**Kick-off: radio-controlled tracked mower**

Our dealers sell grounds-care machines to contractors, councils and fruit growers. These customers want to mow banks and orchard rows without anyone walking behind the machine. We will offer a battery mower on tracks, driven by radio, at 300 a year.

What it has to do:

- Cut 550 mm wide, with the height set from the handset over at least 30 to 70 mm.
- Run at 4 km/h on the level. Work up, down and across banks of up to 30 degrees, and hold there when stopped.
- Work for half an hour at full load on one charge. The supply is 48 V, like the rest of our range.
- Stay within 1,200 mm long, 1,050 mm wide and 600 mm high, for trailers, gates and low branches, and within 165 kg.
- Keep the blade tip below 96 m/s, and bring the blade to rest within 3 s of a stop or a power failure.
- Carry our usual 22 mm emergency stop button (IEC 60947-5-1).
- Survive a strike on a stone or stump without wrecking the drive or losing the blade.
- Whatever covers the running gear must take a 250 N inward shove at its free end.
- Live outdoors in rain, dust and wet clippings. A dealer must be able to reach the battery and main fuse with hand tools.

The works cost should stay near 6,000 euros, with no more than 20,000 euros of new tooling.

We have saws, lathes, mills, press brakes, welding bays and a paint line. Our regular suppliers offer castings, forgings, mouldings, profile cutting, gears, springs, rubber goods, hydraulics, electric drives, harnesses and circuit boards.

# The design

**What a 30-degree bank asks**

I size everything at the 165 kg limit, which is 1,619 N. Climbing 30 degrees takes 809 N, and rolling drag of a tenth of the normal load adds 140 N, so the tracks must pull 949 N together. Turning uphill adds scrub, with the layout below 0.7 × 1,402 × 600 / 4 / 758 = 194 N, so one track then needs roughly 670 N.

Two motors, one per track, steer by their speed difference. One motor with a steering gearbox would save a motor but needs a special transmission, which 300 a year won't pay for. A 520 W motor at 3,120 rpm gives 1.6 N m. Through a 40:1 gearbox of 90% efficiency that is about 57 N m. The track's cord runs 119 mm from the sprocket axis, so the pair pulls 958 N at its rating. The hard turn needs 80 N m, against a peak of 114. Holding the bank takes 1.2 N m at each motor, so I ask for spring-applied brakes on their tails.

The sprocket sits 37 mm beyond the shoulder of the 20 mm output shaft. A peak pull of 958 N bends the shaft by 35 N m. With 114 N m of torque this makes about 135 MPa, before the track's own tension and the keyway's notch. The gearbox maker has to confirm the output shaft and bearings for this overhang.

Energy decides the battery chemistry. All motors at their rating draw about 76 A, so half an hour needs 38 Ah. A lead-acid pack of that size would weigh nearly 60 kg. I take a 42 Ah iron phosphate pack at 15.5 kg and lay it low in the nose, opposite the drives that overhang the rear. Placed 600 mm further back, it would move the whole machine's centre of mass 56 mm toward its backward tipping edge.

**A 550 mm blade between two tracks**

A deck in front of the tracks would cut grass before they flatten it. But the deck is 590 mm long and the tracks 1,035, so that machine breaks the 1,200 mm limit. The deck goes between the tracks, and the width follows outward from the blade: 275 mm of radius, a 10 mm gap, skirt, side plate, a 130 mm track and the guard, to 931 mm over the axle bolts.

Each track runs on four pairs of road wheels 200 mm apart, which puts 600 mm on the ground at about 10 kPa. The sprocket is high at the rear, clear of stones. A top pair closes the loop and sets the tension: an M10 jack bolt lifts its axle in a slot, and 30 mm of lift takes in about 22 mm of track.

On a ridge one wheel pair a side may carry everything, 405 N a wheel, which I double for bumps. The 20 mm axle passes through a sleeve in a 60 × 40 × 2 box beam. The bearing's middle is only 7 mm outside the sleeve, so 810 N bends the axle by less than 6 N m. A turn's side force bends it more, as the guide horns can put the pair's whole share on one wheel: 0.7 × 1,620 N at 80 mm makes 91 N m, or about 120 MPa in the tapped axle end. Twenty identical wheels make 6,000 a year, enough for the one mould I allow myself. They are glass-filled polypropylene, which takes up no water, so damp won't loosen the bored bearing seat. Whether creep and heat do is to be tested.

The frame is laser-cut and folded mild steel, MIG welded: two 3 mm side plates, a box cross tube through both, and the tray, shelf and motor box between them. Aluminium would be lighter, but the mass limit doesn't demand it and the cost aim speaks against it. The body's skin is 1.5 mm DC01, folded and TIG welded, so only the lid's louvres need a press tool. Turned parts come from bar or tube.

**A deck that lifts, floats and stays level**

Four 180 mm arms on two cross shafts carry the deck as a parallelogram. A single actuator on the centre line would run into the blade motor, so two pull on levers at x ±215. The deck weighs an estimated 22 kg, which asks about 260 N of each near the top of travel. They give 1,000 N, so either can hold the deck alone. The levers are slotted: the actuators only lift, and a hump can push the deck up by about 50 mm from the lowest cut, and by less from higher ones, where tray and front shaft lie close above it. The two therefore can't fight each other.

A threaded tie rod between the shafts sets the deck level. The rear deck lugs are slotted lengthwise, so they carry weight and leave levelling to the rod.

**Stones, and stopping**

A 2 kW motor drives the blade directly at 3,000 rpm, 86 m/s at the tip. At 3,600 rpm it would pass the 96 m/s limit. A belt would let me choose the speed, but it adds a spindle and a wear part.

Two M5 class 4.6 bolts, 33 mm from the axis, drive the blade and shear near 230 N m. The motor shaft yields from about 300. Class 4.6 sets no such ceiling, so the supplier must keep the bolts below 520 MPa. After that a retainer still carries the blade. Steel baffles and skirts ring it, and skids lie 10 mm below its edge to meet the ground first. Two deck ribs are meant to keep the motor's lowest vibration near twice the blade's speed, which a running deck must show. The blade's two arms excite just that, so the ribs may have to grow.

A spring-applied 5 N m brake stops 0.028 kg m² from 314 rad/s in 1.8 s, with or without power. The stop button opens the contactor, lets all three brakes close, gates the controllers and cuts the lift.

**Dry electrics, and getting at them**

Controllers, contactor and control board sit on a shelf behind a bulkhead with an edge seal. Every cable that runs forward passes it in a gland. The louvres vent only the blade motor's space. Battery leads are 25 mm² behind a 150 A fuse, for a peak of 133 A. The blade's cables hang in a slack loop for the lift.

After welding and coating come the lift shafts, gearmotors and inner wheels. The deck rises from below and is pinned. Each sprocket is laid inside its track and both slide on together, before the outer wheels and guards close them in. Apart from the plugs of battery and lamp, all power is wired before the shell goes on. The blade comes last, once the stop circuit has been tried. For service, six screws and the lamp's plug free the nose and hood as one cowl. The main fuse then lies open, and with its strap off the battery lifts and comes out forward.

**Against the brief**

- Cut: met, 550 mm. Height: met, 20 to 80 mm.
- Speed: open, as it passes on paper by under 1%. A winding for 3,000 rpm would reach only 3.88 km/h against rolling drag on the level, a miss of 3%. So the gear motors have one 4% faster at the same torque, which their maker has to confirm: 3.88 × 1.04 = 4.03 km/h, for about 1 A more at full load. Unloaded, 92.3 rpm × 747.5 mm gives 4.1, and rated load brings it to 3.5. That leaves under 1% for softer ground than I assume, so the speed is to be timed on grass, and a miss asks for a faster winding.
- 30 degrees: the pull isn't proven. It exceeds the need by only 1%, 958 N against 949 at full mass, and hangs on the drag I assume, so it is to be tested. More drag calls for stronger gear motors. A tilt sensor eases the drives from 25 degrees, so the steepest banks are mown slowly, and stops blade and climb at 35. A cut-out at 30 would stop the mower on the very bank it must mow. I estimate backward tipping at 42 degrees, and before release the tipping tests have to prove 35 safe. Tipping, sideways grip and brake holding are to be tested.
- Running time: not shown. 42 / 76 h = 33 minutes takes all the charge of a new pack, and half an hour needs 38 Ah. The pack's maker has to state what it yields at 76 A; if that is less, the pack must be larger. Cold and aged packs are to be tested.
- 48 V and the 22 mm stop button: met.
- Size: met, 1,062 × 931 × 530 mm.
- Mass: met on estimate. I carry 130 kg as the nominal figure, and a cautious sum by groups gives 148. The first machine goes on the scales.
- Tip speed: met, 86 m/s while the controller holds 3,000 rpm. Stopping: 1.8 s calculated, to be tested with the brake's delay.
- Blade strike: shear load and retention are to be tested.
- 250 N shove: to be tested. The guard sheet sees about 210 MPa at its nearest slot, without its stiffener, against 235. Its bracket shares the moment with the axle bolts. I haven't worked out that share, so the bracket is thick enough to carry it all, though the cross tube holds only 40 mm of its height. At 4 mm it would bend: 250 × 351 / (40 × 4² / 6) = 823 MPa. At 8 mm it sees 250 × 351 / (40 × 8² / 6) = 206 MPa.
- Weather: to be tested. Battery and fuse access: met.
- Cost and tooling: not costed, so neither limit is settled. Folded steel, one mould, a small louvre tool and bought tracks and drives serve them, but quotes have to be in before release.

Some weak spots stay open. The tracks run outside the cut and flatten standing grass up to 169 mm beyond it on each side. I have yet to ask the dealers whether that will do. The body's side and rear laps are plain screwed joints, meant for rain but not for a pressure washer. If customers use one, the laps need seals. If a root holds the deck's rear while both actuators pull at their 1,200 N peak, the tie rod sees 2 × 1,200 × 85 / 80 = 2.55 kN. It bows at about 2 kN, so it would bend before the levers do. It must become an M12 rod, which bows above 4 kN.

design.py (build123d, millimetres) builds the pieces and their assembly, and ends with product, the parts list, where each made piece names the folder of its shop programs. Its other words: bodies: what moves as one, the first standing still; joins: how the copies of a body hold; joints: a tree, each at 0 in the pose drawn; stops: copies that meet at the end of a range; loops: pins that close a linkage; couples: gears, screws, belts and cables; rolls: how it runs on the floor; cables: drawn only; order: each copy with the way it comes from, and how far; show: about six seconds of the product at work; along: threaded on before the wire is fixed; yearly: how many are made in a year; spec: the ratings, loads, sizes and flows of such a product; drives: what moves each axis; tools: tool points with their payload. Part 1 of 3:

FILE: design.py
"""Tracked radio-controlled battery mower, 550 mm cut. x across, nose toward -y, z up from the floor."""

from math import acos, asin, atan2, cos, degrees, dist, hypot, pi, radians, sin, sqrt, tan

from build123d import *


SIDES = {"right": -1, "left": 1}
SKIN, PANEL, DECK_T, PLATE, BRACKET_T = 1.5, 2, 2.5, 3, 8  # sheet thicknesses
SEAM = 0.2  # each side of a welded corner
PITCH = {3: 0.5, 5: 0.8, 6: 1, 8: 1.25, 10: 1.5}
CLEAR = {3: 3.2, 5: 5.5, 6: 6.6, 8: 9, 10: 11}
CLINCH_HOLE = {5: 6.4, 6: 8.7}

# Body shell
HALF = 300
WALL_X = HALF - SKIN
NOSE_Y, CHIN_Z, BROW_Z, CREASE_X = -464, 268, 378, 120
SWEEP, HOOD_SLOPE, TAIL_SLOPE = 15, 34, 47
RAIL_Z, RAIL_X, RAIL_END = 515, 267, 398
TROUGH_Z, TROUGH_X = 480, 210
REAR_Y, TAIL_LIP_Z = 540, 322
FLANGE = 32
VENT, VENT_Y, UPSTAND_H, UPSTAND_OFF = (270, 220), -40, 15, 3  # lets the blade motor's warm air out to the louvres
HATCH, HATCH_Y, HATCH_RIM = (270, 240), 240, 25  # over the electrics
GASKET_T, GASKET_GAP = 3, 2  # the cover squeezes its foam by a third
LEDGE_W = 20
WINDOW, WINDOW_Z = (192, 34), 314
RAIL_BOLTS = [(-198, 496), (392, 496)]
RAIL_SCREWS = [(-54, 496), (247, 496)]
HOOD_SCREWS = [(-300, 432)]
NOSE_SCREWS = [(-397, 366), (-397, 290)]
TAIL_SCREWS = [(448, 435)]
WALL_BOLTS = [(-245, 253), (110, 285), (320, 300), (500, 332)]
LIP_SCREWS, LIP_SCREW_Z = (-220, 0, 220), 334
STOP_AT, PANEL_HOLE = (362, 443), 22.3  # IEC 60947-5-1 mounting hole
AERIAL_X, AERIAL_Z = -40, 425
PANEL_Z, PANEL_XS = 297, {"Isolator": 0, "Control fuse": 75, "Gauge": -75, "Charge socket": -180}  # in the motor box's rear wall
LAMP, LAMP_Y, LAMP_Z = (176, 40, 42), -438, 318  # width, depth, height

# Lid
LID_X, LID_Z, LID_FRONT, LID_REAR = 165, 526, -277, 392
LID_BROW, LID_LIP_Z = -242, 496
LID_WAIST, LID_TAIL, LID_TAIL_X, LID_TAIL_Z = 77, 350, 110, 504
LID_FLANGE = 30
LID_SCREW_X, LID_SCREW_YS = 182, (-185, 60, 305)
LOUVRE_W, LOUVRE_H, LOUVRE_Y, LOUVRE_PITCH = 16, 4, -179, 31.5
LOUVRE_LENGTHS = [180] * 13 + [150, 120, 90]

# Running gear
TRACK_X, TRACK_W, BAND, RIB_H = 379, 130, 10, 10
LINKS, LINK, TEETH = 41, 57.5, 13
RIB_L, RIB_CROWN, RIB_SWEEP, RIB_ROOT_W, RIB_TOP_W = 122, 38, 18, 14, 8
HORN_H, HORN_SPAN, HORN_GAP = 22, 50, 16
BAR_H, BAR_R, BAR_FLANK = 12, 8, 20  # a drive bar's height, tip radius and flank angle
WHEEL_R, WHEEL_W, WHEEL_OFF = 80, 30, 42
AXLE_Z = WHEEL_R + BAND + RIB_H
ROAD_YS = [-338 + 200 * i for i in range(4)]
TOP = (42, 352)
DRIVE = (463, 257)
SPROCKET_R, SPROCKET_T = round(TEETH * LINK / 2 / pi - BAND / 2), 12
TOOTH_PLAY, TOOTH_CORNER = 0.8, 2  # each gap is the drive bar with this play all round
SPOKES, SPOKE_W, SPOKE_RS, SPOKE_CORNER = 6, 16, (48, 88), 8
STATIONS = [(y, AXLE_Z) for y in ROAD_YS] + [TOP]
BEARING_D, BEARING_W, AXLE_D = 47, 14, 20  # 6204-2RS
SEAT_D = BEARING_D - 0.1  # strains the hub by 0.2%
GROOVE_D, GROOVE_W = 49.5, 1.85  # DIN 472, 47 x 1.75
WHEEL_WALL, WHEEL_RIM_R, WHEEL_HUB_R, WHEEL_HUB_H, WHEEL_LIP_D = 3.5, 66, 27.5, 13, 41
SLEEVE_HOLE, SLEEVE_BORE, SLEEVE_L = 28, AXLE_D, 2 * WHEEL_OFF - BEARING_W
SLEEVE_D, JOURNAL_D = SLEEVE_HOLE - 0.2, AXLE_D - 0.03  # the axle slides through sleeve and inner rings, and its bolts clamp them endwise
SPACER_D, SPACER_BORE = 28, 21
GUARD_X = 452
AXLE_IN = TRACK_X - WHEEL_OFF - BEARING_W / 2
AXLE_L, AXLE_THREAD = GUARD_X - AXLE_IN - 1, 25
GUARD_SPACER_L = GUARD_X - (TRACK_X + WHEEL_OFF + BEARING_W / 2)
WASHER_T, LOCK_T = 4, 2.5  # DIN 6340 M10; a pair of wedge-lock washers M8
CAP_D, CAP_TOP_D, CAP_NECK, CAP_RIM, CAP_DOME_R = 46, 20, 7, 3, 20
CAP_L = GUARD_SPACER_L + WASHER_T
BOX, BOX_WALL, BOX_R, BEAM_H, BEAM_OVER = 40, 2, 4, 60, 30
BEAM_L = ROAD_YS[-1] - ROAD_YS[0] + 2 * BEAM_OVER
BEAM_Y = (ROAD_YS[0] + ROAD_YS[-1]) / 2
POST_YS, POST_D, POST_THREAD = (-238, 162), 16, 16
POST_L = GUARD_X - TRACK_X - BOX / 2
OUTRIGGER_Z, OUTRIGGER_W, CROSS_Z = 95, 30, 240
OUTRIGGER_L = TRACK_X - BOX / 2 - WALL_X
UPRIGHT_L = CROSS_Z - BOX / 2 - AXLE_Z - BEAM_H / 2
CROSS_L = 2 * TRACK_X + BOX
CHEEK_SPACER_L = (SLEEVE_L - BOX) / 2 - PANEL
SLOT_DOWN, SLOT_UP, SLIDER_D, JACK_SEAT = 35, 30, 40, 4  # 30 up takes in 22 of track
JACK_Z, JACK_T, JACK_L = 266, 10, 110
GUARD_NOSE_R, GUARD_TAIL_R, GUARD_ACCESS_D, NOTCH_Z = 58, 92, 30, 293
CHEEK_YS, CHEEK_SHOULDER, CHEEK_HOLE_D, CHEEK_HOLE_AT, SPANNER_Z = (-250, 130), (-245, 190), 26, (-205, 160), 165
CHEVRON_AT, CHEVRON_APEXES, CHEVRON_H, CHEVRON_BACK, CHEVRON_W = (232, 262), (50, 90, 130), 84, 27, 8
BRACKET_ZS = (-42, 0, 42)
STIFFENER_YS, STIFFENER_Z = (144, 284, 380, 476), 327
STIFFENER_Y = (STIFFENER_YS[0] + STIFFENER_YS[-1]) / 2

# Track drive
GEARBOX, GEARBOX_L, GEARBOX_BOLTS, GEARBOX_PILOT = 100, 80, 82, 60
SHAFT_D, KEY, KEY_L, KEYWAY_TO = 20, 6, 36, 12.8  # DIN 6885 key 6 x 6
HUB_X, HUB_L, HUB_D, HUB_FLANGE_D, HUB_FLANGE_T, HUB_PCD = 342, 50, 40, 80, 10, 60
HUB_SEAT = TRACK_X - SPROCKET_T / 2 - HUB_X

INNER_X = WALL_X - PLATE
BAND_Y, BAND_Z, BAND_BOLT_XS, BAND_BOLT_Y = -408, 212, (-187, 0, 187), -386
WAIST_Z = 266
TRAY_X, TRAY_YS, TRAY_Z, TRAY_WALL_Z, WING_Z = 222, (-366, -168), 162, 232, 264
TRAY_Y = sum(TRAY_YS) / 2
BATTERY, PAD_T, STRAP_W, STRAP_BOLT_X = (432, 188, 165), 3, 40, 243
FOAM_T, FOAM_GAP, FOAM_X = 8, 5.5, 194  # the strap squeezes its pads by 30%
BATTERY_Z = TRAY_Z + PANEL + PAD_T
BATTERY_TOP = BATTERY_Z + BATTERY[2]
SHELF_Z, SHELF_YS = 340, (92, 398)
BOX_FLOOR_Z, PLATE_TOP_Z, PLATE_SHOULDER_Z = 195, 346, 292
PLATE_WINDOW, PLATE_WINDOWS = (90, 56), [(TOP[0], JACK_Z - 28), (245, 230)]  # a spanner reaches the jack bolt through the first
DRAIN_D, TRAY_DRAINS = 12, [(x, y) for x in (-190, 190) for y in (-70, 70)]
STANDOFF_HOLE = 4.2
TOW_EYE, TOW_EYE_D, TOW_EYE_R = (562, 212), 25, 24
SHELF_LIPS = (50, 28)  # front and rear

DECK_X, DECK_L, DECK_Y, DECK_Z, SKIRT_H, SKIRT_RAMP, APRON_H = 288, 590, -55, 135, 72, 30, 40
BAFFLE_R, BAFFLE_NOTCH = 285, (20, 3)  # 10 outside the blade's tips, and down to 7 below its edge
SKID_X, SKID_W, SKID_NOSE = 282, 20, 20
DECK_RIB_Y, DECK_RIB_XS, DECK_RIB_HS = 68, (90, 280), (50, 20)  # they put the motor's lowest mode at twice its speed
FLAP_T, FLAP_H, STRIP_H, FLAP_BOLT_Z, FLAP_STUD = 4, 69, 30, 112, (6, 20)
FLAP_BOLT_XS = [66.5 * i for i in range(-4, 5)]
CUT, CUT_Z, BLADE_T, BLADE_W, BLADE_BOLT_X = 550, 70, 4, 50, 33
EDGE_L, EDGE_OUT, EDGE_RUN, EDGE_ANGLE = 120, 8, 30, 30
WING_L, WING_W, WING_ANGLE, WING_FOLD, WING_MITRE, BLADE_BEND_R = 80, 22, 30, 20, 3, 10
RELIEF_Y, RELIEF_R, TAPER_X = 1, 12, 60  # the trailing edge tapers to a round relief at the wing's root
BLADE_TIP = round(sqrt((CUT / 2) ** 2 - (BLADE_W / 2 + EDGE_OUT) ** 2))
MOTOR_BOLTS, MOTOR_PILOT, MOTOR_D, MOTOR_H = 104, 70, 116, 150
BRAKE_D, BRAKE_H, OUTLET, OUTLET_X = 100, 42, (36, 70, 40), -64
SPINDLE_D, SPINDLE_FLANGE_D, SPINDLE_PILOT, SPINDLE_L, CUP_D, CUP_H = 40, 80, 32, 50, 50, 6
PILOT_L, PILOT_PLAY = BLADE_T + 0.2, 0.2  # longer than the blade is thick, so that the retainer leaves it free to slip
RECESS_D, RECESS_H = 24, 8
RETAINER_D, RETAINER_T, RETAINER_WEB, RETAINER_BORE = 48, 3, 3.5, 15
RETAINER_L = RETAINER_T + PILOT_L + RECESS_H - 1

# Deck lift
LIFT_YS, LIFT_Z, ARM_L, ARM_T, ARM_X, LUG_H = (-140, 330), 225, 180, 6, 258, 35
EYE_Z = DECK_Z + LUG_H
ARM_DROOP = degrees(asin((LIFT_Z - EYE_Z) / ARM_L))
EYE_YS = [y - ARM_L * cos(radians(ARM_DROOP)) for y in LIFT_YS]
CUT_RANGE = (20, 80)
LIFT_RANGE = [degrees(asin((LIFT_Z - EYE_Z + CUT_Z - h) / ARM_L)) - ARM_DROOP for h in CUT_RANGE[::-1]]
LEVER_L, LEVER_LEAN, LEVER_TIP_R, ACTUATOR_X, FORK = 85, 24, 11, 215, 21
FLOAT = 18  # degrees of slot in the levers: the actuators only lift, and the deck rides 50 up over a hump
ROD_EYE = (LIFT_YS[0] + LEVER_L * sin(radians(LEVER_LEAN)), LIFT_Z + LEVER_L * cos(radians(LEVER_LEAN)))
CASE_EYE = (SHELF_YS[0] - LUG_H, 314)
ACTUATOR_L = dist(ROD_EYE, CASE_EYE)
ACTUATOR_TILT = degrees(asin((CASE_EYE[1] - ROD_EYE[1]) / ACTUATOR_L))
STROKE = (-4, 25)
TIE_X, TIE_LEVER_L, TIE_LEAN, TIE_NOTCH = 130, 80, 12, 26
TIE_EYES = [(y + TIE_LEVER_L * sin(radians(TIE_LEAN)), LIFT_Z + TIE_LEVER_L * cos(radians(TIE_LEAN))) for y in LIFT_YS]
TIE_EYE_D, TIE_EYE_L, TIE_THREAD, TIE_ENGAGED = 20, 40, 20, 15  # half a turn of an eye moves the deck's rear by 1.6
TIE_ROD_L = LIFT_YS[1] - LIFT_YS[0] - 2 * (TIE_EYE_L - TIE_ENGAGED)
LUG_SLOT = 8  # the rear pins carry only weight, so that the tie rod alone sets the deck level
TUBE_D, TUBE_WALL, TUBE_L = 25, 3, 576
BUSH_D, BUSH_L, BUSH_FLANGE, STUB_D, STUB_COLLAR, STUB_L, STUB_THREAD = 20, 18, 3, 16, 4, 21, 15
PIN_D, PIN_HOLE, PIN_HEAD_D, PIN_HEAD_T, PIN_GROOVE_D, PIN_GROOVE_W = 10, 10.3, 15, 3, 8, 1.05  # groove for DIN 6799 8
PIN_GRIP = FORK + 2 * PLATE + 0.9
EYE_BUSH_D, EYE_BUSH_L = 16, 20
EYE_BUSH_COLLAR = (EYE_BUSH_L - ARM_T) / 2
PRESS, PLAY = 0.06, 0.12  # pressing closes a bush's bore by 0.05

# Electrics: middle, size and screw holes
UNITS = {
    "Travel controller": ((0, 335), (180, 100, 45), [(x, y) for x in (-100, 100) for y in (-35, 35)]),
    "Blade controller": ((-203, 180), (130, 90, 45), [(x, y) for x in (-75, 75) for y in (-30, 30)]),
    "Converter": ((205, 340), (74, 74, 32), [(-47, 0), (47, 0)]),
    "Contactor": ((175, 235), (64, 64, 62), [(-42, 0), (42, 0)]),
    "Tilt sensor": ((160, 155), (40, 36, 20), [(-30, 0), (30, 0)]),
    "Bus bar": ((-203, 280), (110, 24, 18), [(-65, 0), (65, 0)]),
    "Fuse": ((277, -290), (80, 32, 28), [(-50, 0), (50, 0)]),  # beside the battery, lengthwise on the tray's left wing
}
UNIT_FOOT = 3
RECEIVER_AT, RECEIVER = (-195, 350), (47, 26, 15)
BOARD_AT, BOARD, BOARD_T, STANDOFF_H = (0, 185), (160, 90), 1.6, 8
BOARD_HOLES = [(x, y) for x in (-75, 0, 75) for y in (-40, 40)]
BOARD_Z = SHELF_Z - PANEL + STANDOFF_H
SOCKETS = {
    **{name: (x, -36) for name, x in (("right actuator", -33), ("lamp", -11), ("left actuator", 19), ("supply", 39))},
    **{name: (x, 38) for name, x in (("stop", -62), ("blade", -46), ("receiver", -33), ("blade brake", -22), ("right brake", -11), ("travel", 13), ("left brake", 26), ("gauge", 37), ("coil", 48), ("tilt", 61))},
}
COVER, COVER_SCREW_X = (180, 130, 45), 104

# The bulkhead shuts the electrics' bay off from deck and louvres, with a gland for each cable that runs forward: x, z and thread
BULKHEAD_Y, LEAD_Z, POWER_Z = 97, 368, 400
SEAL_GAP, SEAL_SQUEEZE, SEAL_GRIP, SEAL_W = 5, 1, 8, 6.5
GLANDS = {
    "minus": (-262, POWER_Z, 20),
    "blade phases": (-203, POWER_Z, 25),
    "blade sensors": (-163, POWER_Z, 12),
    "blade brake": (-130, POWER_Z, 12),
    "charge": (-103, LEAD_Z, 12),
    **{name: (SOCKETS[name][0], LEAD_Z, 12) for name in ("right actuator", "lamp", "left actuator")},
    "plus": (262, POWER_Z, 20),
}
GLAND = {12: (15, 22, 7.2), 20: (25, 28, 11), 25: (30, 32, 16)}  # across flats, height, bore
GLAND_NAMES = {"Small": 12, "Large": 20, "Motor": 25}
GLAND_NECK = 8

X, Y, Z = Vector(1, 0, 0), Vector(0, 1, 0), Vector(0, 0, 1)
UP = (Align.CENTER, Align.CENTER, Align.MIN)
DOWN = (Align.CENTER, Align.CENTER, Align.MAX)


# Modelling helpers


def wrap(circles):
    """The taut outline round (u, v, radius) circles, taken anticlockwise; a negative radius is a hollow corner."""
    runs = []
    for (u, v, r), (p, q, s) in zip(circles, circles[1:] + circles[:1]):
        a = atan2(q - v, p - u) - acos((r - s) / hypot(p - u, q - v))
        runs.append((Vector(u + r * cos(a), v + r * sin(a)), Vector(p + s * cos(a), q + s * sin(a))))
    edges = []
    for (start, end), (following, _) in zip(runs, runs[1:] + runs[:1]):
        edges += [Edge.make_line(start, end), Edge.make_tangent_arc(end, (end - start).normalized(), following)]
    return Face(Wire(edges))


def folded(panels, t, inward, welded_to=(), radius=None):
    """Sheet metal from panels of corner points on one of its faces. The metal lies toward inward of the first panel;
    each later one is bent from the first that shares an edge with it, and other shared edges are welded corners."""
    radius, count = radius or t, len(panels)
    panels = [[Vector(p) for p in panel] for panel in [*panels, *welded_to]]
    rims = [list(zip(p, p[1:] + p[:1])) for p in panels]
    winding = [sum((a.cross(b) for a, b in rim), Vector()).normalized() for rim in rims]
    into = lambda i, k: winding[i].cross(rims[i][k][1] - rims[i][k][0]).normalized()
    shared = lambda i, j: [(k, m) for k, e in enumerate(rims[i]) for m, f in enumerate(rims[j]) if all(min((p - q).length for q in f) < 1e-3 for p in e)]
    metal, back, bends = {0: winding[0] * (1 if winding[0].dot(inward) > 0 else -1)}, {}, []
    for j in range(1, count):
        i = next(i for i in range(j) if shared(i, j))
        k, m = shared(i, j)[0]
        u, v = into(i, k), into(j, m)
        angle, axis = (-u).get_angle(v), (-u).cross(v).normalized()
        metal[j] = metal[i].rotate(Axis((0, 0, 0), axis), angle)
        reach = radius + t if v.dot(metal[i]) > 0 else -radius
        back[i, k] = back[j, m] = abs(reach) * tan(radians(angle) / 2)
        bends.append((i, k, j, m, axis, angle, reach))
    for i in range(count):
        for j in set(range(len(panels))) - {i}:
            for k, m in shared(i, j):
                u, v = into(i, k), into(j, m)
                back.setdefault((i, k), t * tan(radians((-u).get_angle(v)) / 2) * (v.dot(metal[i]) > 0) + (SEAM if j < count else SEAM / 2))
    trimmed = []
    for i in range(count):
        corners = []
        for k, point in enumerate(panels[i]):
            h = (k - 1) % len(panels[i])
            u, v, a, b = into(i, h), into(i, k), back.get((i, h), 0), back.get((i, k), 0)
            c = u.dot(v)
            corners.append(point + (u * (a - b * c) + v * (b - a * c)) / (1 - c * c))
        trimmed.append(corners)
    solids = [Solid.extrude(Face(Wire.make_polygon(p)), metal[i] * t) for i, p in enumerate(trimmed)]
    for i, k, j, m, axis, angle, reach in bends:
        spans = [sorted(p.dot(axis) for p in (trimmed[n] * 2)[e : e + 2]) for n, e in ((i, k), (j, m))]
        a, b = (trimmed[i][k] + axis * (s - trimmed[i][k].dot(axis)) for s in (max(spans[0][0], spans[1][0]), min(spans[0][1], spans[1][1])))
        section = Face(Wire.make_polygon([a, b, b + metal[i] * t, a + metal[i] * t]))
        solids.append(Solid.revolve(section, angle, Axis(a + metal[i] * reach, axis)))
    return solids[0].fuse(*solids[1:]).clean()


def flange(a, b, way, width, mitres=(0, 0)):
    """The panel of an edge flange on a to b."""
    a, b, way = Vector(a), Vector(b), Vector(way).normalized() * width
    along = (b - a).normalized()
    return [a, b, b + way - along * mitres[1], a + way + along * mitres[0]]


def profile_panels(points, half):
    """Panels of a section (y, z) that runs from x = -half to half."""
    return [[(-half, *a), (half, *a), (half, *b), (-half, *b)] for a, b in zip(points, points[1:])]


def hat_panels(half, height, foot, length):
    """Panels of a hat section along y, with the tops of its feet at z = 0."""
    rim = lambda x, z: [(x, -length / 2, z), (x, length / 2, z)]
    panels = [rim(-half, height) + rim(half, height)[::-1]]
    for s in SIDES.values():
        panels += [flange(*rim(s * half, height), -Z, height), flange(*rim(s * half, 0), X * s, foot)]
    return panels


def at(point, way, x_dir=None):
    """A place whose z points along way."""
    return Plane(origin=point, x_dir=x_dir, z_dir=way).location


def holes(d, places, depth=8):
    """Cutters for holes through the sheet at each place."""
    return [place * Solid.make_cylinder(d / 2, 2 * depth, Plane.XY.offset(-depth)) for place in places]


def half_section(points):
    """A turned piece's section from (radius, z) points."""
    return Face(Wire.make_polygon([(r, 0, z) for r, z in points]))


def tap_drill(d, thread):
    """Diameter and full depth of the hole under a blind thread."""
    return round(d - PITCH[d] + 0.01, 1), thread + 3 * PITCH[d]


def blind_thread(d, thread):
    """Cutter for a blind tapped hole that runs down from z = 0."""
    core, deep = tap_drill(d, thread)
    points = [(0, 0), (d / 2, 0), (d / 2, -thread), (core / 2, -thread), (core / 2, -deep), (0, -deep - core / 2 / tan(radians(70)))]
    return Solid.revolve(half_section(points), 360, Axis.Z)


def both_sides(x, points):
    """Places that face outward at (y, z) points, right side first."""
    return [at((s * x, y, z), X * s, Y) for s in SIDES.values() for y, z in points]


def square(size):
    return [(u * size / 2, v * size / 2) for u in (-1, 1) for v in (-1, 1)]


# Body shell: its panels share the body's datum


def front(x, z):
    """The point of nose or hood at x and z."""
    return Vector(x, NOSE_Y + max(abs(x) - CREASE_X, 0) * tan(radians(SWEEP)) + max(z - BROW_Z, 0) / tan(radians(HOOD_SLOPE)), z)


def tail(x, z):
    return Vector(x, RAIL_END + (RAIL_Z - z) / tan(radians(TAIL_SLOPE)), z)


KNUCKLE_Z = RAIL_Z - (REAR_Y + SKIN - RAIL_END) * tan(radians(TAIL_SLOPE))
HOOD_IN = Vector(0, sin(radians(HOOD_SLOPE)), -cos(radians(HOOD_SLOPE)))
TAIL_OUT = Vector(0, sin(radians(TAIL_SLOPE)), cos(radians(TAIL_SLOPE)))
RAIL = [(TROUGH_X, TROUGH_Z), (RAIL_X, RAIL_Z), (WALL_X, RAIL_Z)]

NOSE = [[front(x, z) for x, z in ((-CREASE_X, CHIN_Z), (CREASE_X, CHIN_Z), (CREASE_X, BROW_Z), (-CREASE_X, BROW_Z))]]
HOOD = [[front(x, z) for x, z in ((-CREASE_X, BROW_Z), (CREASE_X, BROW_Z), (CREASE_X, TROUGH_Z), (-CREASE_X, TROUGH_Z))]]
ROOF = [[*(front(x, TROUGH_Z) for x in (-TROUGH_X, -CREASE_X, CREASE_X, TROUGH_X)), tail(TROUGH_X, TROUGH_Z), tail(-TROUGH_X, TROUGH_Z)]]
TAIL = [[tail(-WALL_X, KNUCKLE_Z), tail(WALL_X, KNUCKLE_Z), *(tail(x, z) for x, z in RAIL[::-1]), *(tail(-x, z) for x, z in RAIL)]]
for s in SIDES.values():
    chin, brow, peak, heel = front(s * WALL_X, CHIN_Z), front(s * WALL_X, BROW_Z), front(s * WALL_X, RAIL_Z), tail(s * WALL_X, RAIL_Z)
    NOSE += [[front(s * CREASE_X, CHIN_Z), chin, brow, front(s * CREASE_X, BROW_Z)], flange(chin, brow, Y, FLANGE)]
    HOOD += [[front(s * CREASE_X, BROW_Z), brow, *(front(s * x, z) for x, z in RAIL[::-1]), front(s * CREASE_X, TROUGH_Z)], flange(brow, peak, HOOD_IN, FLANGE, (52, 26))]
    ROOF += [[front(s * x, z), front(s * u, v), tail(s * u, v), tail(s * x, z)] for (x, z), (u, v) in zip(RAIL, RAIL[1:])] + [flange(peak, heel, -Z, FLANGE, (0, -8))]
    TAIL += [flange(heel, tail(s * WALL_X, KNUCKLE_Z), -TAIL_OUT, FLANGE, (72, 34))]
TAIL += [flange(*TAIL[0][:2], -Z, KNUCKLE_Z - TAIL_LIP_Z)]

LID = [[(x * s, y, LID_Z) for s in (1, -1) for x, y in ((LID_X, LID_BROW), (LID_X, LID_WAIST), (LID_TAIL_X, LID_TAIL))[::s]]]
LID += profile_panels([(LID_BROW, LID_Z), (LID_FRONT, LID_LIP_Z), (LID_FRONT, TROUGH_Z)], LID_X)
LID += [[(-LID_TAIL_X, LID_TAIL, LID_Z), (LID_TAIL_X, LID_TAIL, LID_Z), (LID_X, LID_REAR, LID_TAIL_Z), (-LID_X, LID_REAR, LID_TAIL_Z)]]
LID += profile_panels([(LID_REAR, LID_TAIL_Z), (LID_REAR, TROUGH_Z)], LID_X)
LID_SIDE = [
    [(LID_X, y, z) for y, z in ((LID_FRONT, TROUGH_Z), (LID_REAR, TROUGH_Z), (LID_REAR, LID_TAIL_Z), (LID_WAIST, LID_Z), (LID_BROW, LID_Z), (LID_FRONT, LID_LIP_Z))],
    [(LID_X, LID_WAIST, LID_Z), (LID_X, LID_REAR, LID_TAIL_Z), (LID_TAIL_X, LID_TAIL, LID_Z)],
]
LOUVRES = [(LOUVRE_Y + i * LOUVRE_PITCH, length) for i, length in enumerate(LOUVRE_LENGTHS)]

ON_TAIL = at(tail(AERIAL_X, AERIAL_Z), TAIL_OUT, X)
HATCH_SCREWS = [Pos(u * (HATCH[0] + HATCH_RIM) / 2, HATCH_Y + v * (HATCH[1] + HATCH_RIM) / 2, TROUGH_Z) for u in (-1, 0, 1) for v in (-1, 0, 1) if u or v]
HATCH_AT = Pos(0, HATCH_Y, TROUGH_Z)
LID_SCREWS = [Pos(s * LID_SCREW_X, y, TROUGH_Z) for s in SIDES.values() for y in LID_SCREW_YS]
ON_LIP = [at((x, REAR_Y, LIP_SCREW_Z), Y) for x in LIP_SCREWS]
SHELL_SCREWS = NOSE_SCREWS + HOOD_SCREWS + RAIL_SCREWS + TAIL_SCREWS


def make_nose():
    with BuildPart() as nose:
        add(folded(NOSE, SKIN, Y, HOOD))
        with BuildSketch(Plane.XZ.offset(-NOSE_Y)):
            with Locations((0, WINDOW_Z)):
                RectangleRounded(*WINDOW, 1.5)
        extrude(amount=-SKIN, mode=Mode.SUBTRACT)
        add(holes(CLINCH_HOLE[5], both_sides(WALL_X, NOSE_SCREWS)), mode=Mode.SUBTRACT)
    return nose.part


def make_nose_floor():
    inset = Y * (SKIN / cos(radians(SWEEP)) + SEAM)
    edge = WALL_X - 3 * SKIN
    with BuildPart() as floor:
        with BuildSketch():
            Polygon(*[tuple(front(x, CHIN_Z) + inset)[:2] for x in (-edge, -CREASE_X, CREASE_X, edge)], (edge, BAND_Y - 1), (-edge, BAND_Y - 1), align=None)
        extrude(amount=SKIN)
    return floor.part


def make_hood():  # with the nose it makes a cowl that unscrews, and bares battery and fuse
    with BuildPart() as hood:
        add(folded(HOOD, SKIN, HOOD_IN, NOSE + ROOF))
        add(holes(CLINCH_HOLE[5], both_sides(WALL_X, HOOD_SCREWS)), mode=Mode.SUBTRACT)
    return hood.part


def make_roof():
    with BuildPart() as roof:
        add(folded(ROOF, SKIN, -Z, HOOD + TAIL))
        with BuildSketch(Plane.XY.offset(TROUGH_Z)):
            for size, y in ((VENT, VENT_Y), (HATCH, HATCH_Y)):
                with Locations((0, y)):
                    RectangleRounded(*size, 20)
        extrude(amount=-SKIN, mode=Mode.SUBTRACT)
        add(holes(CLINCH_HOLE[6], LID_SCREWS + both_sides(WALL_X, RAIL_BOLTS)), mode=Mode.SUBTRACT)
        add(holes(CLINCH_HOLE[5], HATCH_SCREWS + both_sides(WALL_X, RAIL_SCREWS)), mode=Mode.SUBTRACT)
    return roof.part


def make_hood_ledge():  # spot welded under the roof's front edge; the hood lies on it
    y, z = front(0, TROUGH_Z).Y + SKIN * tan(radians(HOOD_SLOPE / 2)), TROUGH_Z - SKIN
    lip = (y - LEDGE_W * cos(radians(HOOD_SLOPE)), z - LEDGE_W * sin(radians(HOOD_SLOPE)))
    with BuildPart() as ledge:
        add(folded(profile_panels([(y + LEDGE_W, z), (y, z), lip], CREASE_X - 5), SKIN, -Z))
    return ledge.part


def make_upstand():  # two of them frame the vent, and keep the trough's water out of it
    x, y = (size / 2 + UPSTAND_OFF + SKIN for size in VENT)
    side = [(x, y - SKIN, 0), (x, -y, 0), (x, -y, UPSTAND_H), (x, y - SKIN, UPSTAND_H)]
    with BuildPart() as upstand:
        add(folded([side, flange(*side[1:3], -X, 2 * x)], SKIN, -X))
    return upstand.part


def hatch_plate(thickness, window=False):
    with BuildPart() as plate:
        with BuildSketch():
            RectangleRounded(*(size + 2 * HATCH_RIM for size in HATCH), 10)
            if window:
                RectangleRounded(*HATCH, 20, mode=Mode.SUBTRACT)
        extrude(amount=thickness)
        add(holes(CLEAR[5], [HATCH_AT.inverse() * place for place in HATCH_SCREWS]), mode=Mode.SUBTRACT)
    return plate.part


def make_hatch_cover():  # sheds what falls through the louvres
    return hatch_plate(SKIN)


def make_hatch_gasket():  # drawn as cut, so it reaches into the cover that squeezes it
    return hatch_plate(GASKET_T, window=True)


def make_tail():
    with BuildPart() as panel:
        add(folded(TAIL, SKIN, -TAIL_OUT, ROOF))
        add(holes(PANEL_HOLE, [ON_TAIL]), mode=Mode.SUBTRACT)
        add(holes(CLEAR[5], ON_LIP), mode=Mode.SUBTRACT)
        add(holes(CLINCH_HOLE[5], both_sides(WALL_X, TAIL_SCREWS)), mode=Mode.SUBTRACT)
    return panel.part


def make_side_wall(stop_button=False):
    tab_y, tab_z = WALL_BOLTS[0]
    step_y, step_z = DRIVE[0] - 65, DRIVE[1] + 60
    with BuildPart() as wall:
        with BuildSketch() as outline:
            upper = [tail(HALF, KNUCKLE_Z), tail(HALF, RAIL_Z), front(WALL_X, RAIL_Z), front(WALL_X, BROW_Z), front(WALL_X, WAIST_Z)]
            lower = [(tab_y - 20, WAIST_Z), (tab_y - 12, tab_z - 11), (tab_y + 12, tab_z - 11), (tab_y + 20, WAIST_Z), (step_y - 30, WAIST_Z), (step_y, step_z), (REAR_Y + SKIN, step_z)]
            Polygon(*[(p.Y, p.Z) for p in upper], *lower, align=None)
            fillet(outline.vertices(), 2)
            for d, points in ((CLEAR[6], RAIL_BOLTS + WALL_BOLTS), (CLEAR[5], SHELL_SCREWS), (PANEL_HOLE, [STOP_AT] * stop_button)):
                for point in points:
                    with Locations(point):
                        Circle(d / 2, mode=Mode.SUBTRACT)
        extrude(amount=SKIN)
    return wall.part


def make_right_wall():
    return make_side_wall(stop_button=True)


def make_left_wall():
    return make_side_wall()


def lid_blank():
    return folded(LID, SKIN, -Z, LID_SIDE + [[(-x, y, z) for x, y, z in panel] for panel in LID_SIDE])


def louvre(length):
    """The wedge of a pressed louvre, open toward -y."""
    base = [(u * length / 2, v * LOUVRE_W / 2, 0) for u in (-1, 1) for v in (-1, 1)]
    return ConvexPolyhedron(base + [(u * (length / 2 - LOUVRE_H), -LOUVRE_W / 2, LOUVRE_H) for u in (-1, 1)], align=None, mode=Mode.PRIVATE)


def make_lid():
    wedges = [Pos(0, y, LID_Z) * louvre(length) for y, length in LOUVRES]
    with BuildPart() as lid:
        add(lid_blank())
        add(wedges)
        add([Pos(Z * -SKIN) * wedge for wedge in wedges], mode=Mode.SUBTRACT)
    return lid.part


def make_left_lid_side():
    foot_z = TROUGH_Z + SKIN
    wall = [(x, y, max(z, foot_z)) for x, y, z in LID_SIDE[0]]
    ends = [[(x, y, max(z, foot_z)) for x, y, z in panel] for panel in LID]
    with BuildPart() as side:
        add(folded([wall, LID_SIDE[1], flange(*wall[:2], X, LID_FLANGE)], SKIN, -X, ends))
        fillet(side.edges().filter_by(Axis.Z).group_by(Axis.X)[-1], 20)
        add(holes(CLEAR[6], LID_SCREWS[len(LID_SCREW_YS) :]), mode=Mode.SUBTRACT)
    return side.part


def make_right_lid_side():
    left = make_left_lid_side()
    with BuildPart() as side:
        mirror(left, Plane.YZ)
    return side.part


def make_lamp_bracket():
    half, height = LAMP[0] / 2, LAMP_Z - CHIN_Z - SKIN
    foot = [(x, y, PANEL) for x, y in ((-half, -15), (half, -15), (half, 15), (-half, 15))]
    with BuildPart() as bracket:
        add(folded([foot, flange(*foot[1:3], Z, height + 12), flange(foot[3], foot[0], Z, height + 12)], PANEL, -Z))
        fillet(bracket.edges().filter_by(Axis.X).group_by(Axis.Z)[-1], 10)
        add(holes(CLEAR[6], both_sides(half, [(0, height)])), mode=Mode.SUBTRACT)
    return bracket.part


def make_band():
    with BuildPart() as band:
        add(folded(profile_panels([(0, WAIST_Z + 1 - BAND_Z), (0, 0), (34, 0)], WALL_X), SKIN, Y))
        add(holes(CLEAR[6], [Pos(x, BAND_BOLT_Y - BAND_Y) for x in BAND_BOLT_XS]), mode=Mode.SUBTRACT)
    return band.part


# Chassis

GEARBOX_HOLES = [(DRIVE[0] + u, DRIVE[1] + v) for u, v in square(GEARBOX_BOLTS)]
PIVOTS = [(y, LIFT_Z) for y in LIFT_YS]
UNIT_AT = {name: Pos(*middle, WING_Z) * Rot(0, 0, 90) if name == "Fuse" else Pos(*middle, SHELF_Z) for name, (middle, _, _) in UNITS.items()}
UNIT_SCREWS = [UNIT_AT[name] * Pos(u, v) for name, (_, _, screws) in UNITS.items() for u, v in screws if name != "Fuse"]
FUSE_SCREWS = [UNIT_AT["Fuse"] * Pos(u, v) for u, v in UNITS["Fuse"][2]]
ON_PANEL = {name: at((x, REAR_Y, PANEL_Z), Y, X) for name, x in PANEL_XS.items()}
BREATHER_AT = at((0, DRIVE[0], BOX_FLOOR_Z), -Z, X)
IN_BULKHEAD = {d: [at((x, BULKHEAD_Y, z), -Y, X) for x, z, size in GLANDS.values() if size == d] for d in GLAND}
COVER_SCREWS = [Pos(BOARD_AT[0] + s * COVER_SCREW_X, BOARD_AT[1], SHELF_Z) for s in SIDES.values()]
STANDOFFS = [Pos(BOARD_AT[0] + u, BOARD_AT[1] + v, SHELF_Z - PANEL) for u, v in BOARD_HOLES]
STRAP_BOLTS = [Pos(s * STRAP_BOLT_X, TRAY_Y, WING_Z) for s in SIDES.values()]


def make_side_plate():
    nose_y, chin_z, leg_y, foot_z, belly_z = BAND_Y + SKIN, BAND_Z + SKIN, POST_YS[0], OUTRIGGER_Z - 28, BOX_FLOOR_Z - 7
    lower = [(nose_y, chin_z), (leg_y - 70, chin_z), (leg_y - 28, foot_z), (leg_y + 28, foot_z), (leg_y + 100, belly_z), (REAR_Y, belly_z)]
    upper = [(REAR_Y, PLATE_TOP_Z), (SHELF_YS[0] - 12, PLATE_TOP_Z), (SHELF_YS[0] - 70, PLATE_SHOULDER_Z), (TRAY_YS[0], PLATE_SHOULDER_Z), (TRAY_YS[0] - 12, WAIST_Z), (nose_y, WAIST_Z)]
    with BuildPart() as plate:
        with BuildSketch() as outline:
            Polygon(*lower, *upper, align=None)
            fillet(outline.vertices(), 4)
            add(wrap([(*TOW_EYE, TOW_EYE_R), (REAR_Y - 40, belly_z + 40, 40)]))
            with Locations((POST_YS[1], CROSS_Z)):
                RectangleRounded(BOX + 0.2, BOX + 0.2, BOX_R, mode=Mode.SUBTRACT)
            with Locations(*PLATE_WINDOWS):
                SlotOverall(*PLATE_WINDOW, mode=Mode.SUBTRACT)
            for d, points in ((GEARBOX_PILOT + 0.3, [DRIVE]), (CLEAR[8], GEARBOX_HOLES + PIVOTS), (CLINCH_HOLE[6], WALL_BOLTS), (TOW_EYE_D, [TOW_EYE])):
                with Locations(*points):
                    Circle(d / 2, mode=Mode.SUBTRACT)
        extrude(amount=PLATE)
    return plate.part


def make_front_member():
    with BuildPart() as member:
        add(folded(profile_panels([(0, 48), (0, 0), (33, 0)], INNER_X), PLATE, Y))
        add(holes(CLEAR[6], [Pos(x, BAND_BOLT_Y - BAND_Y - SKIN) for x in BAND_BOLT_XS]), mode=Mode.SUBTRACT)
    return member.part


def make_battery_tray():
    half, rise, wall = TRAY_Y - TRAY_YS[0], WING_Z - PANEL - TRAY_Z, TRAY_WALL_Z - TRAY_Z
    panels = [[(-TRAY_X, -half, 0), (TRAY_X, -half, 0), (TRAY_X, half, 0), (-TRAY_X, half, 0)]]
    for s in SIDES.values():
        panels += [flange((-TRAY_X, s * half, 0), (TRAY_X, s * half, 0), Z, wall)]
        panels += [[(s * TRAY_X, y, z) for y, z in ((-half, 0), (half, 0), (half, wall), (half - 8, rise), (8 - half, rise), (-half, wall))]]
        panels += [flange(*panels[-1][3:5], X * s, INNER_X - TRAY_X)]
    with BuildPart() as tray:
        add(folded(panels, PANEL, Z))
        add(holes(CLINCH_HOLE[6], [Pos(s * STRAP_BOLT_X, 0, rise) for s in SIDES.values()]), mode=Mode.SUBTRACT)
        add(holes(CLINCH_HOLE[5], [Pos(0, -TRAY_Y, -TRAY_Z) * place for place in FUSE_SCREWS]), mode=Mode.SUBTRACT)
        add(holes(DRAIN_D, [Pos(x, y) for x, y in TRAY_DRAINS]), mode=Mode.SUBTRACT)
    return tray.part


def make_shelf():
    fore, aft = SHELF_YS
    panels = profile_panels([(fore, SHELF_Z - SHELF_LIPS[0]), (fore, SHELF_Z), (aft, SHELF_Z), (aft, SHELF_Z - SHELF_LIPS[1])], INNER_X)
    with BuildPart() as shelf:
        add(folded([panels[1], panels[0], panels[2]], PANEL, -Z))
        add(holes(CLINCH_HOLE[5], UNIT_SCREWS + COVER_SCREWS), mode=Mode.SUBTRACT)
        add(holes(STANDOFF_HOLE, STANDOFFS), mode=Mode.SUBTRACT)
        with BuildSketch(Plane.XZ.offset(-fore)):
            with Locations((TIE_X, SHELF_Z - SHELF_LIPS[0])):
                SlotCenterToCenter(TIE_NOTCH + 2, TIE_NOTCH, rotation=90)
        extrude(amount=-PANEL, mode=Mode.SUBTRACT)
    return shelf.part


def make_shelf_rib():  # leads an actuator lug's force into shelf and cross tube
    fore, aft, top, foot = SHELF_YS[0] + PANEL, POST_YS[1] + BOX / 2, SHELF_Z - PANEL, CROSS_Z + BOX / 2
    with BuildPart() as rib:
        with BuildSketch():
            Polygon((fore, CASE_EYE[1] - 22), (aft - BOX, foot), (aft, foot), (aft, top), (fore + 4, top), (fore, top - 4), align=None)
        extrude(amount=PANEL / 2, both=True)
    return rib.part


def under_roof(inset):
    """The body's cross section above the side plates, inset from the roof's outer face."""
    half = [(WALL_X, BOX_FLOOR_Z), *RAIL[::-1]]
    with BuildSketch() as section:
        Polygon(*half, *[(-x, z) for x, z in half[::-1]], align=None)
        offset(amount=-inset, kind=Kind.INTERSECTION)
        fillet(section.vertices(), 3)
        split(bisect_by=Plane.ZX.offset(PLATE_TOP_Z))
    return section.sketch


def make_bulkhead():
    with BuildPart() as bulkhead:
        with BuildSketch():
            add(under_roof(SKIN + SEAL_GAP))
            with Locations((0, SHELF_Z)):
                Rectangle(2 * INNER_X, PLATE_TOP_Z - SHELF_Z, align=(Align.CENTER, Align.MIN))
            for x, z, d in GLANDS.values():
                with Locations((x, z)):
                    Circle(d / 2 + 0.15, mode=Mode.SUBTRACT)
        extrude(amount=SKIN / 2, both=True)
    return bulkhead.part


def make_edge_seal():  # its hollow lip is drawn solid and free, so it reaches into roof and walls that squeeze it
    with BuildPart() as seal:
        with BuildSketch():
            add(under_roof(SKIN - SEAL_SQUEEZE))
            with Locations(*[(s * WALL_X, PLATE_TOP_Z) for s in SIDES.values()]):
                Rectangle(2 * SEAL_SQUEEZE, RAIL_Z - FLANGE - PLATE_TOP_Z, align=(Align.CENTER, Align.MIN))
            add(under_roof(SKIN + SEAL_GAP + SEAL_GRIP), mode=Mode.SUBTRACT)
        extrude(amount=SEAL_W / 2, both=True)
        extrude(under_roof(SKIN + SEAL_GAP), SKIN / 2, both=True, mode=Mode.SUBTRACT)
    return seal.part


def make_motor_box():
    panels = profile_panels([(SHELF_YS[1] - SKIN, SHELF_Z - SHELF_LIPS[1]), (SHELF_YS[1] - SKIN, BOX_FLOOR_Z), (REAR_Y, BOX_FLOOR_Z), (REAR_Y, PLATE_TOP_Z)], INNER_X)
    with BuildPart() as box:
        add(folded([panels[1], panels[0], panels[2]], SKIN, Z))
        add(holes(CLINCH_HOLE[5], ON_LIP), mode=Mode.SUBTRACT)
        add(holes(PANEL_HOLE, ON_PANEL.values()), mode=Mode.SUBTRACT)
        add(holes(DRAIN_D + 0.3, [BREATHER_AT]), mode=Mode.SUBTRACT)
    return box.part


def box_tube(length, width=BOX, height=BOX):
    """Box tube along y, about its middle."""
    with BuildPart() as tube:
        with BuildSketch(Plane.XZ):
            RectangleRounded(width, height, BOX_R)
            RectangleRounded(width - 2 * BOX_WALL, height - 2 * BOX_WALL, BOX_R - BOX_WALL, mode=Mode.SUBTRACT)
        extrude(amount=length / 2, both=True)
    return tube.part


def make_beam():
    with BuildPart() as beam:
        add(box_tube(BEAM_L, height=BEAM_H))
        add(holes(SLEEVE_HOLE, [at((0, y - BEAM_Y, 0), X) for y in ROAD_YS], BOX), mode=Mode.SUBTRACT)
    return beam.part


def make_cross_tube():
    return box_tube(CROSS_L)


def make_upright():
    return box_tube(UPRIGHT_L)


def make_outrigger():
    return box_tube(OUTRIGGER_L, OUTRIGGER_W)


def make_cheek():
    y, z = TOP
    foot = AXLE_Z + BEAM_H / 2 - 10
    with BuildPart() as cheek:
        with BuildSketch():
            add(wrap([*((end, foot + 5, 5) for end in CHEEK_YS), (y, z + SLOT_UP, 16), (*CHEEK_SHOULDER, 10)]))
            with Locations((y, z + (SLOT_UP - SLOT_DOWN) / 2)):
                SlotCenterToCenter(SLOT_UP + SLOT_DOWN, SPACER_BORE, rotation=90, mode=Mode.SUBTRACT)
            add(wrap([(y - 82, SPANNER_Z, 12), (y + 45, SPANNER_Z, 12), (y + 20, JACK_Z - 12, 12), (y - 30, JACK_Z - 12, 12)]), mode=Mode.SUBTRACT)  # room for the spanner
            with Locations(CHEEK_HOLE_AT, PIVOTS[0]):
                Circle(CHEEK_HOLE_D / 2, mode=Mode.SUBTRACT)
        extrude(amount=PANEL)
    return cheek.part


def make_jack_plate():
    with BuildPart() as plate:
        with BuildSketch():
            Rectangle(BOX, BOX)
            Circle(10 / 2, mode=Mode.SUBTRACT)  # M10
        extrude(amount=JACK_T)
    return plate.part


def bush(d, bore, length, edge=0.5):
    """A plain turned ring from z = 0."""
    with BuildPart() as ring:
        with BuildSketch():
            Circle(d / 2)
            Circle(bore / 2, mode=Mode.SUBTRACT)
        extrude(amount=length)
        if edge:
            chamfer(ring.edges().filter_by(GeomType.CIRCLE), edge)
    return ring.part


def make_sleeve():
    return bush(SLEEVE_D, SLEEVE_BORE, SLEEVE_L)


def make_guard_post():
    with BuildPart() as post:
        Cylinder(POST_D / 2, POST_L, align=UP)
        chamfer(post.edges().sort_by(Axis.Z)[-1], 0.5)
        add(Pos(Z * POST_L) * blind_thread(6, POST_THREAD), mode=Mode.SUBTRACT)
    return post.part


def make_guard_bracket():
    root, web, reach = POST_YS[1] - BOX / 2 - CHEVRON_AT[0], -26, GUARD_X - BRACKET_T - TRACK_X - BOX / 2
    with BuildPart() as bracket:
        add(folded(profile_panels([(root, 0), (web, 0), (web, reach), (16, reach)], 52), BRACKET_T, Z))
        add(holes(CLINCH_HOLE[6], [Pos(x, 0, reach) for x in BRACKET_ZS], 2 * BRACKET_T), mode=Mode.SUBTRACT)
    return bracket.part


def make_lug():
    with BuildPart() as lug:
        with BuildSketch():
            add(wrap([(-19, -LUG_H + 1, 1), (19, -LUG_H + 1, 1), (0, 0, 12)]))
            Circle(PIN_HOLE / 2, mode=Mode.SUBTRACT)
        extrude(amount=PLATE / 2, both=True)
    return lug.part


def make_slotted_lug():
    with BuildPart() as lug:
        with BuildSketch():
            add(wrap([(-19, -LUG_H + 1, 1), (19, -LUG_H + 1, 1), (LUG_SLOT / 2, 0, 12), (-LUG_SLOT / 2, 0, 12)]))
            SlotCenterToCenter(LUG_SLOT, PIN_HOLE, mode=Mode.SUBTRACT)
        extrude(amount=PLATE / 2, both=True)
    return lug.part


# Running gear


def make_guard():
    y, z = TOP
    top = DRIVE[1] + GUARD_TAIL_R
    notch = [(y + 36, top - 8, 8), (y - 4, NOTCH_Z, -14), (y - 33, top - 22, 8)]
    with BuildPart() as guard:
        with BuildSketch():
            add(wrap([(*STATIONS[0], GUARD_NOSE_R), (*STATIONS[3], GUARD_NOSE_R), (*DRIVE, GUARD_TAIL_R), *notch]))
            for way in (-1, 1):
                for apex in CHEVRON_APEXES:
                    half = [(way * (apex + side * CHEVRON_W / 2 - back), rise) for side in (1, -1) for back, rise in ((CHEVRON_BACK, -CHEVRON_H / 2), (0, 0), (CHEVRON_BACK, CHEVRON_H / 2))[::side]]
                    with Locations(CHEVRON_AT):
                        Polygon(*half[::way], align=None, mode=Mode.SUBTRACT)
            for d, points in ((GUARD_ACCESS_D, [DRIVE]), (CLEAR[10], STATIONS[:4]), (CLEAR[6], GUARD_BOLTS + BRACKET_SCREWS + STIFFENER_SCREWS)):
                with Locations(*points):
                    Circle(d / 2, mode=Mode.SUBTRACT)
        extrude(amount=PLATE)
    return guard.part


GUARD_BOLTS = [(y, AXLE_Z) for y in POST_YS]
BRACKET_SCREWS = [(CHEVRON_AT[0], CHEVRON_AT[1] + z) for z in BRACKET_ZS]
STIFFENER_SCREWS = [(y, STIFFENER_Z) for y in STIFFENER_YS]


def make_stiffener():  # holed for either side
    spots = {s * (y - STIFFENER_Y) for y in STIFFENER_YS for s in SIDES.values()}
    with BuildPart() as angle:
        add(folded(profile_panels([(-11, 0), (18, 0), (18, -30)], max(spots) + 12), PANEL, -Z))
        add(holes(CLINCH_HOLE[6], [Pos(x, 0) for x in sorted(spots)]), mode=Mode.SUBTRACT)
    return angle.part


DRAFT = 1
WHEEL_RIB, WHEEL_RIB_H, WHEEL_EYE_R, WHEEL_EYE_D, WHEEL_FILLET = 2.4, 10, 47, 26, 1


def wheel_hollow():
    """The ring that cores out the wheel's rim from behind."""
    slope, top, web = tan(radians(DRAFT)), WHEEL_W / 2 - WHEEL_WALL, WHEEL_WALL / 2
    inner, outer = WHEEL_RIM_R + WHEEL_WALL, WHEEL_R - WHEEL_WALL
    points = [(inner - (top + web) * slope, -web), (inner, top), (outer - WHEEL_W * slope, top), (outer, -WHEEL_W / 2), (inner - 8, -WHEEL_W / 2), (inner - 8, -web)]
    section = half_section(points)
    return Solid.revolve(section.fillet_2d(WHEEL_FILLET, section.vertices().group_by(Axis.Z)[-1]), 360, Axis.Z)


def wheel_moulding(stock=0.5):
    """The wheel as it leaves the mould, with stock in the bearing seat. It shows its +z face."""
    slope, half, web = tan(radians(DRAFT)), WHEEL_W / 2, WHEEL_WALL / 2
    seat, floor, back = BEARING_D / 2 - stock, -BEARING_W / 2 + stock, -BEARING_W / 2 - WHEEL_WALL
    rim = [(WHEEL_RIM_R, web), (WHEEL_RIM_R + half * slope, half), (WHEEL_R - 1 - half * slope, half), (WHEEL_R - half * slope, half - 1), (WHEEL_R, 0), (WHEEL_R - half * slope, -half), (WHEEL_RIM_R, -half), (WHEEL_RIM_R, -web)]
    hub = [(WHEEL_HUB_R, -web), (WHEEL_HUB_R + back * slope, back), (WHEEL_LIP_D / 2, back), (WHEEL_LIP_D / 2, floor), (seat - 0.3, floor), (seat, WHEEL_HUB_H), (WHEEL_HUB_R - WHEEL_HUB_H * slope, WHEEL_HUB_H), (WHEEL_HUB_R, web)]
    hollow = wheel_hollow()
    with BuildPart() as wheel:
        with BuildSketch(Plane.XZ) as section:
            Polygon(*rim, *hub, align=None)
            fillet([v for v in section.vertices() if abs(abs(v.Y) - web) < 0.01], WHEEL_FILLET)
        revolve(axis=Axis.Z)
        add(hollow, mode=Mode.SUBTRACT)
        for way in (1, -1):
            with BuildSketch():  # spokes and eyes
                with PolarLocations((WHEEL_HUB_R + WHEEL_RIM_R) / 2, 6, 30):
                    Rectangle(WHEEL_RIM_R - WHEEL_HUB_R + 4, WHEEL_RIB)
                with PolarLocations(WHEEL_EYE_R, 3):
                    Circle(WHEEL_EYE_D / 2 + WHEEL_RIB)
            extrude(amount=way * WHEEL_RIB_H, taper=DRAFT)
        with BuildSketch(Plane.XY.offset(half - 3)):  # gussets under the tread
            with PolarLocations((WHEEL_RIM_R + WHEEL_R) / 2, 12):
                Rectangle(WHEEL_R - WHEEL_RIM_R - 3, WHEEL_RIB)
        extrude(amount=4 - half - WHEEL_RIB_H, taper=DRAFT / 2)
        with PolarLocations(WHEEL_EYE_R, 3):
            for turn in (0, 180):
                Cone(WHEEL_EYE_D / 2, WHEEL_EYE_D / 2 + half * slope, half, rotation=(turn, 0, 0), align=UP, mode=Mode.SUBTRACT)
    return wheel.part

def make_wheel():
    seat, face, groove = SEAT_D / 2, BEARING_W / 2, GROOVE_D / 2
    bore = [(0, -face), (seat, -face), (seat, face), (groove, face), (groove, face + GROOVE_W), (seat, face + GROOVE_W), (seat, WHEEL_HUB_H - 0.8), (seat + 0.8, WHEEL_HUB_H), (0, WHEEL_HUB_H)]
    with BuildPart() as wheel:
        add(wheel_moulding())
        revolve(half_section(bore), Axis.Z, mode=Mode.SUBTRACT)
    return wheel.part


def make_axle():
    with BuildPart() as axle:
        Cylinder(JOURNAL_D / 2, AXLE_L, align=UP)
        chamfer(axle.edges().filter_by(GeomType.CIRCLE), 1)
        add([end * blind_thread(10, AXLE_THREAD) for end in (Pos(Z * AXLE_L), Rot(180, 0, 0))], mode=Mode.SUBTRACT)
    return axle.part


def make_guard_spacer():
    return bush(SPACER_D, SPACER_BORE, GUARD_SPACER_L)


def make_hub_cap():  # the top wheel's spacer and washer in one; it shields the bearing
    neck, rim, shoulder = SPACER_D / 2, CAP_D / 2, CAP_NECK + CAP_RIM
    inside = [(CAP_TOP_D / 2, CAP_L), (CLEAR[10] / 2, CAP_L), (CLEAR[10] / 2, GUARD_SPACER_L), (SPACER_BORE / 2, GUARD_SPACER_L), (SPACER_BORE / 2, 0.5), (SPACER_BORE / 2 + 0.5, 0)]
    with BuildPart() as cap:
        with BuildSketch(Plane.XZ):
            with BuildLine():
                Polyline(*inside, (neck - 0.5, 0), (neck, 0.5), (neck, CAP_NECK), (rim, CAP_NECK), (rim, shoulder))
                RadiusArc((rim, shoulder), inside[0], -CAP_DOME_R)
            make_face()
        revolve(axis=Axis.Z)
    return cap.part


def make_cheek_spacer():
    return bush(SPACER_D, SPACER_BORE, CHEEK_SPACER_L)


def make_slider():
    with BuildPart() as slider:
        add(bush(SLIDER_D, SLEEVE_BORE, BOX))
        with Locations(at((0, JACK_SEAT - SLIDER_D / 2, BOX / 2), -Y)):
            Cylinder(CLEAR[10] / 2, 2 * JACK_SEAT, align=UP, mode=Mode.SUBTRACT)  # seat of the jack bolt
    return slider.part


def drive_bar(play=0):
    """A drive bar's section about the centre of its tip; it widens toward +x."""
    return wrap([(0, 0, BAR_R + play), (BAR_H, 0, BAR_R + play + BAR_H * sin(radians(BAR_FLANK)))])


def make_sprocket():
    with BuildSketch() as windows:
        Circle(SPOKE_RS[1])
        Circle(SPOKE_RS[0], mode=Mode.SUBTRACT)
        with PolarLocations(sum(SPOKE_RS) / 2, SPOKES):
            Rectangle(SPOKE_RS[1], SPOKE_W, mode=Mode.SUBTRACT)
        fillet(windows.vertices(), SPOKE_CORNER)
    with BuildPart() as sprocket:
        with BuildSketch() as outline:
            Circle(SPROCKET_R)
            with PolarLocations(SPROCKET_R - BAR_H + BAR_R, TEETH):
                add(drive_bar(TOOTH_PLAY), mode=Mode.SUBTRACT)
            fillet([v for v in outline.vertices() if hypot(v.X, v.Y) > SPROCKET_R - 0.01], TOOTH_CORNER)
            add(windows.sketch, mode=Mode.SUBTRACT)
            Circle(HUB_D / 2 + 0.15, mode=Mode.SUBTRACT)
            with PolarLocations(HUB_PCD / 2, 4, 45):
                Circle(CLEAR[8] / 2, mode=Mode.SUBTRACT)
        extrude(amount=SPROCKET_T / 2, both=True)
    return sprocket.part


def keyway(length):
    return Pos(0, -KEY / 2, -length) * Solid.make_box(KEYWAY_TO, KEY, 2 * length)


def make_sprocket_hub():
    bore, body, rim, back = SHAFT_D / 2, HUB_D / 2, HUB_FLANGE_D / 2, HUB_SEAT - HUB_FLANGE_T
    outside = [(body - 1, 0), (body, 1), (body, back), (rim - 0.5, back), (rim, back + 0.5), (rim, HUB_SEAT - 0.5), (rim - 0.5, HUB_SEAT), (body, HUB_SEAT), (body, HUB_L - 1), (body - 1, HUB_L)]
    with BuildPart() as hub:
        revolve(half_section(outside + [(bore + 0.5, HUB_L), (bore, HUB_L - 0.5), (bore, 0.5), (bore + 0.5, 0)]), Axis.Z)
        add(keyway(HUB_L), mode=Mode.SUBTRACT)
        with PolarLocations(HUB_PCD / 2, 4, 45):
            Hole(8 / 2)  # M8
    return hub.part


def track_loop(offset):
    return wrap([(y, z, r + offset) for y, z, r in ((*DRIVE, SPROCKET_R), (*TOP, WHEEL_R), (*STATIONS[0], WHEEL_R), (*STATIONS[3], WHEEL_R))])


def make_track():
    """Lies in its own xy plane, z across. Chevron ribs outside; inside, a drive bar with two guide horns at each link."""
    cord = track_loop(BAND / 2).outer_wire()
    start = cord.param_at_point(Vector(DRIVE) + Vector(SPROCKET_R + BAND / 2, 0))
    links = [Plane(cord @ u, (0, 0, 1), (cord % u).cross(Z)) for u in ((start + k / LINKS) % 1 for k in range(LINKS))]
    edge, crown, sweep = RIB_L / 2, RIB_CROWN / 2, RIB_SWEEP / 2
    chevron = lambda half, z: Wire.make_polygon([(x, y + side * half, z) for side in (1, -1) for x, y in ((-edge, sweep), (-crown, -sweep), (crown, -sweep), (edge, sweep))[::side]])
    rib = Solid.make_loft([chevron(RIB_ROOT_W / 2, BAND / 2 - 3), chevron(RIB_TOP_W / 2, BAND / 2 + RIB_H)], ruled=True)
    with BuildPart() as lug:
        with BuildSketch(Plane.YZ):
            Polygon((-10, -BAND / 2 + 2), (-3, -BAND / 2 - HORN_H), (3, -BAND / 2 - HORN_H), (10, -BAND / 2 + 2), align=None)
        extrude(amount=HORN_SPAN / 2, both=True)
        Box(HORN_GAP, LINK, 2 * HORN_H, align=DOWN, mode=Mode.SUBTRACT)
        with BuildSketch(Plane.YZ):
            with Locations((0, BAR_R - BAR_H - BAND / 2)):
                add(drive_bar(), rotation=90)
        extrude(amount=HORN_GAP / 2, both=True)
        split(bisect_by=Plane.XY.offset(2 - BAND / 2), keep=Keep.BOTTOM)
    with BuildPart() as track:
        extrude(track_loop(BAND) - track_loop(0), TRACK_W / 2, both=True)
        add([link * shape for link in links for shape in (rib, lug.part)])
        split(bisect_by=Plane.XZ, keep=Keep.BOTTOM)
    return track.part


# Deck and blade

ON_APRONS = [at((x, DECK_Y + way * DECK_L / 2, FLAP_BOLT_Z), Y * way, X) for way in (-1, 1) for x in FLAP_BOLT_XS]
DECK_AT = Pos(0, DECK_Y, DECK_Z)


def make_deck():
    top = [(-DECK_X, -DECK_L / 2, 0), (DECK_X, -DECK_L / 2, 0), (DECK_X, DECK_L / 2, 0), (-DECK_X, DECK_L / 2, 0)]
    panels = [top]
    for s in SIDES.values():
        end = DECK_L / 2
        panels += [flange((-DECK_X, s * end, 0), (DECK_X, s * end, 0), -Z, APRON_H)]
        panels += [[(s * DECK_X, y, -z) for y, z in ((-end, 0), (end, 0), (end, APRON_H), (end - SKIRT_RAMP, SKIRT_H), (SKIRT_RAMP - end, SKIRT_H), (-end, APRON_H))]]
    with BuildPart() as deck:
        add(folded(panels, DECK_T, -Z))
        fillet(deck.edges().filter_by(Axis.X).group_by(Axis.Z)[0], PLATE)  # the skids' bends lie here
        add(holes(MOTOR_PILOT + 0.3, [Pos()]) + holes(CLEAR[8], [Pos(u, v) for u, v in square(MOTOR_BOLTS)]), mode=Mode.SUBTRACT)
        add(holes(FLAP_STUD[0], [DECK_AT.inverse() * place for place in ON_APRONS]), mode=Mode.SUBTRACT)
    return deck.part


BAFFLE_H = SKIRT_H - DECK_T
BAFFLE_ARC = 2 * degrees(asin((DECK_X - DECK_T - SEAM) / (BAFFLE_R + PANEL)))


def make_baffle():  # two of them and the skirts ring the blade with steel, and keep the flaps out of it; the notches clear the deck's bends
    notch = degrees(BAFFLE_NOTCH[0] / BAFFLE_R)
    with BuildPart() as baffle:
        for start, arc, height in ((0, BAFFLE_ARC, BAFFLE_H - BAFFLE_NOTCH[1]), (notch, BAFFLE_ARC - 2 * notch, BAFFLE_H)):
            with BuildSketch(Plane.XZ.rotated((0, 0, start))):
                with Locations((BAFFLE_R, 0)):
                    Rectangle(PANEL, height, align=(Align.MIN, Align.MIN))
            revolve(axis=Axis.Z, revolution_arc=arc)
    return baffle.part
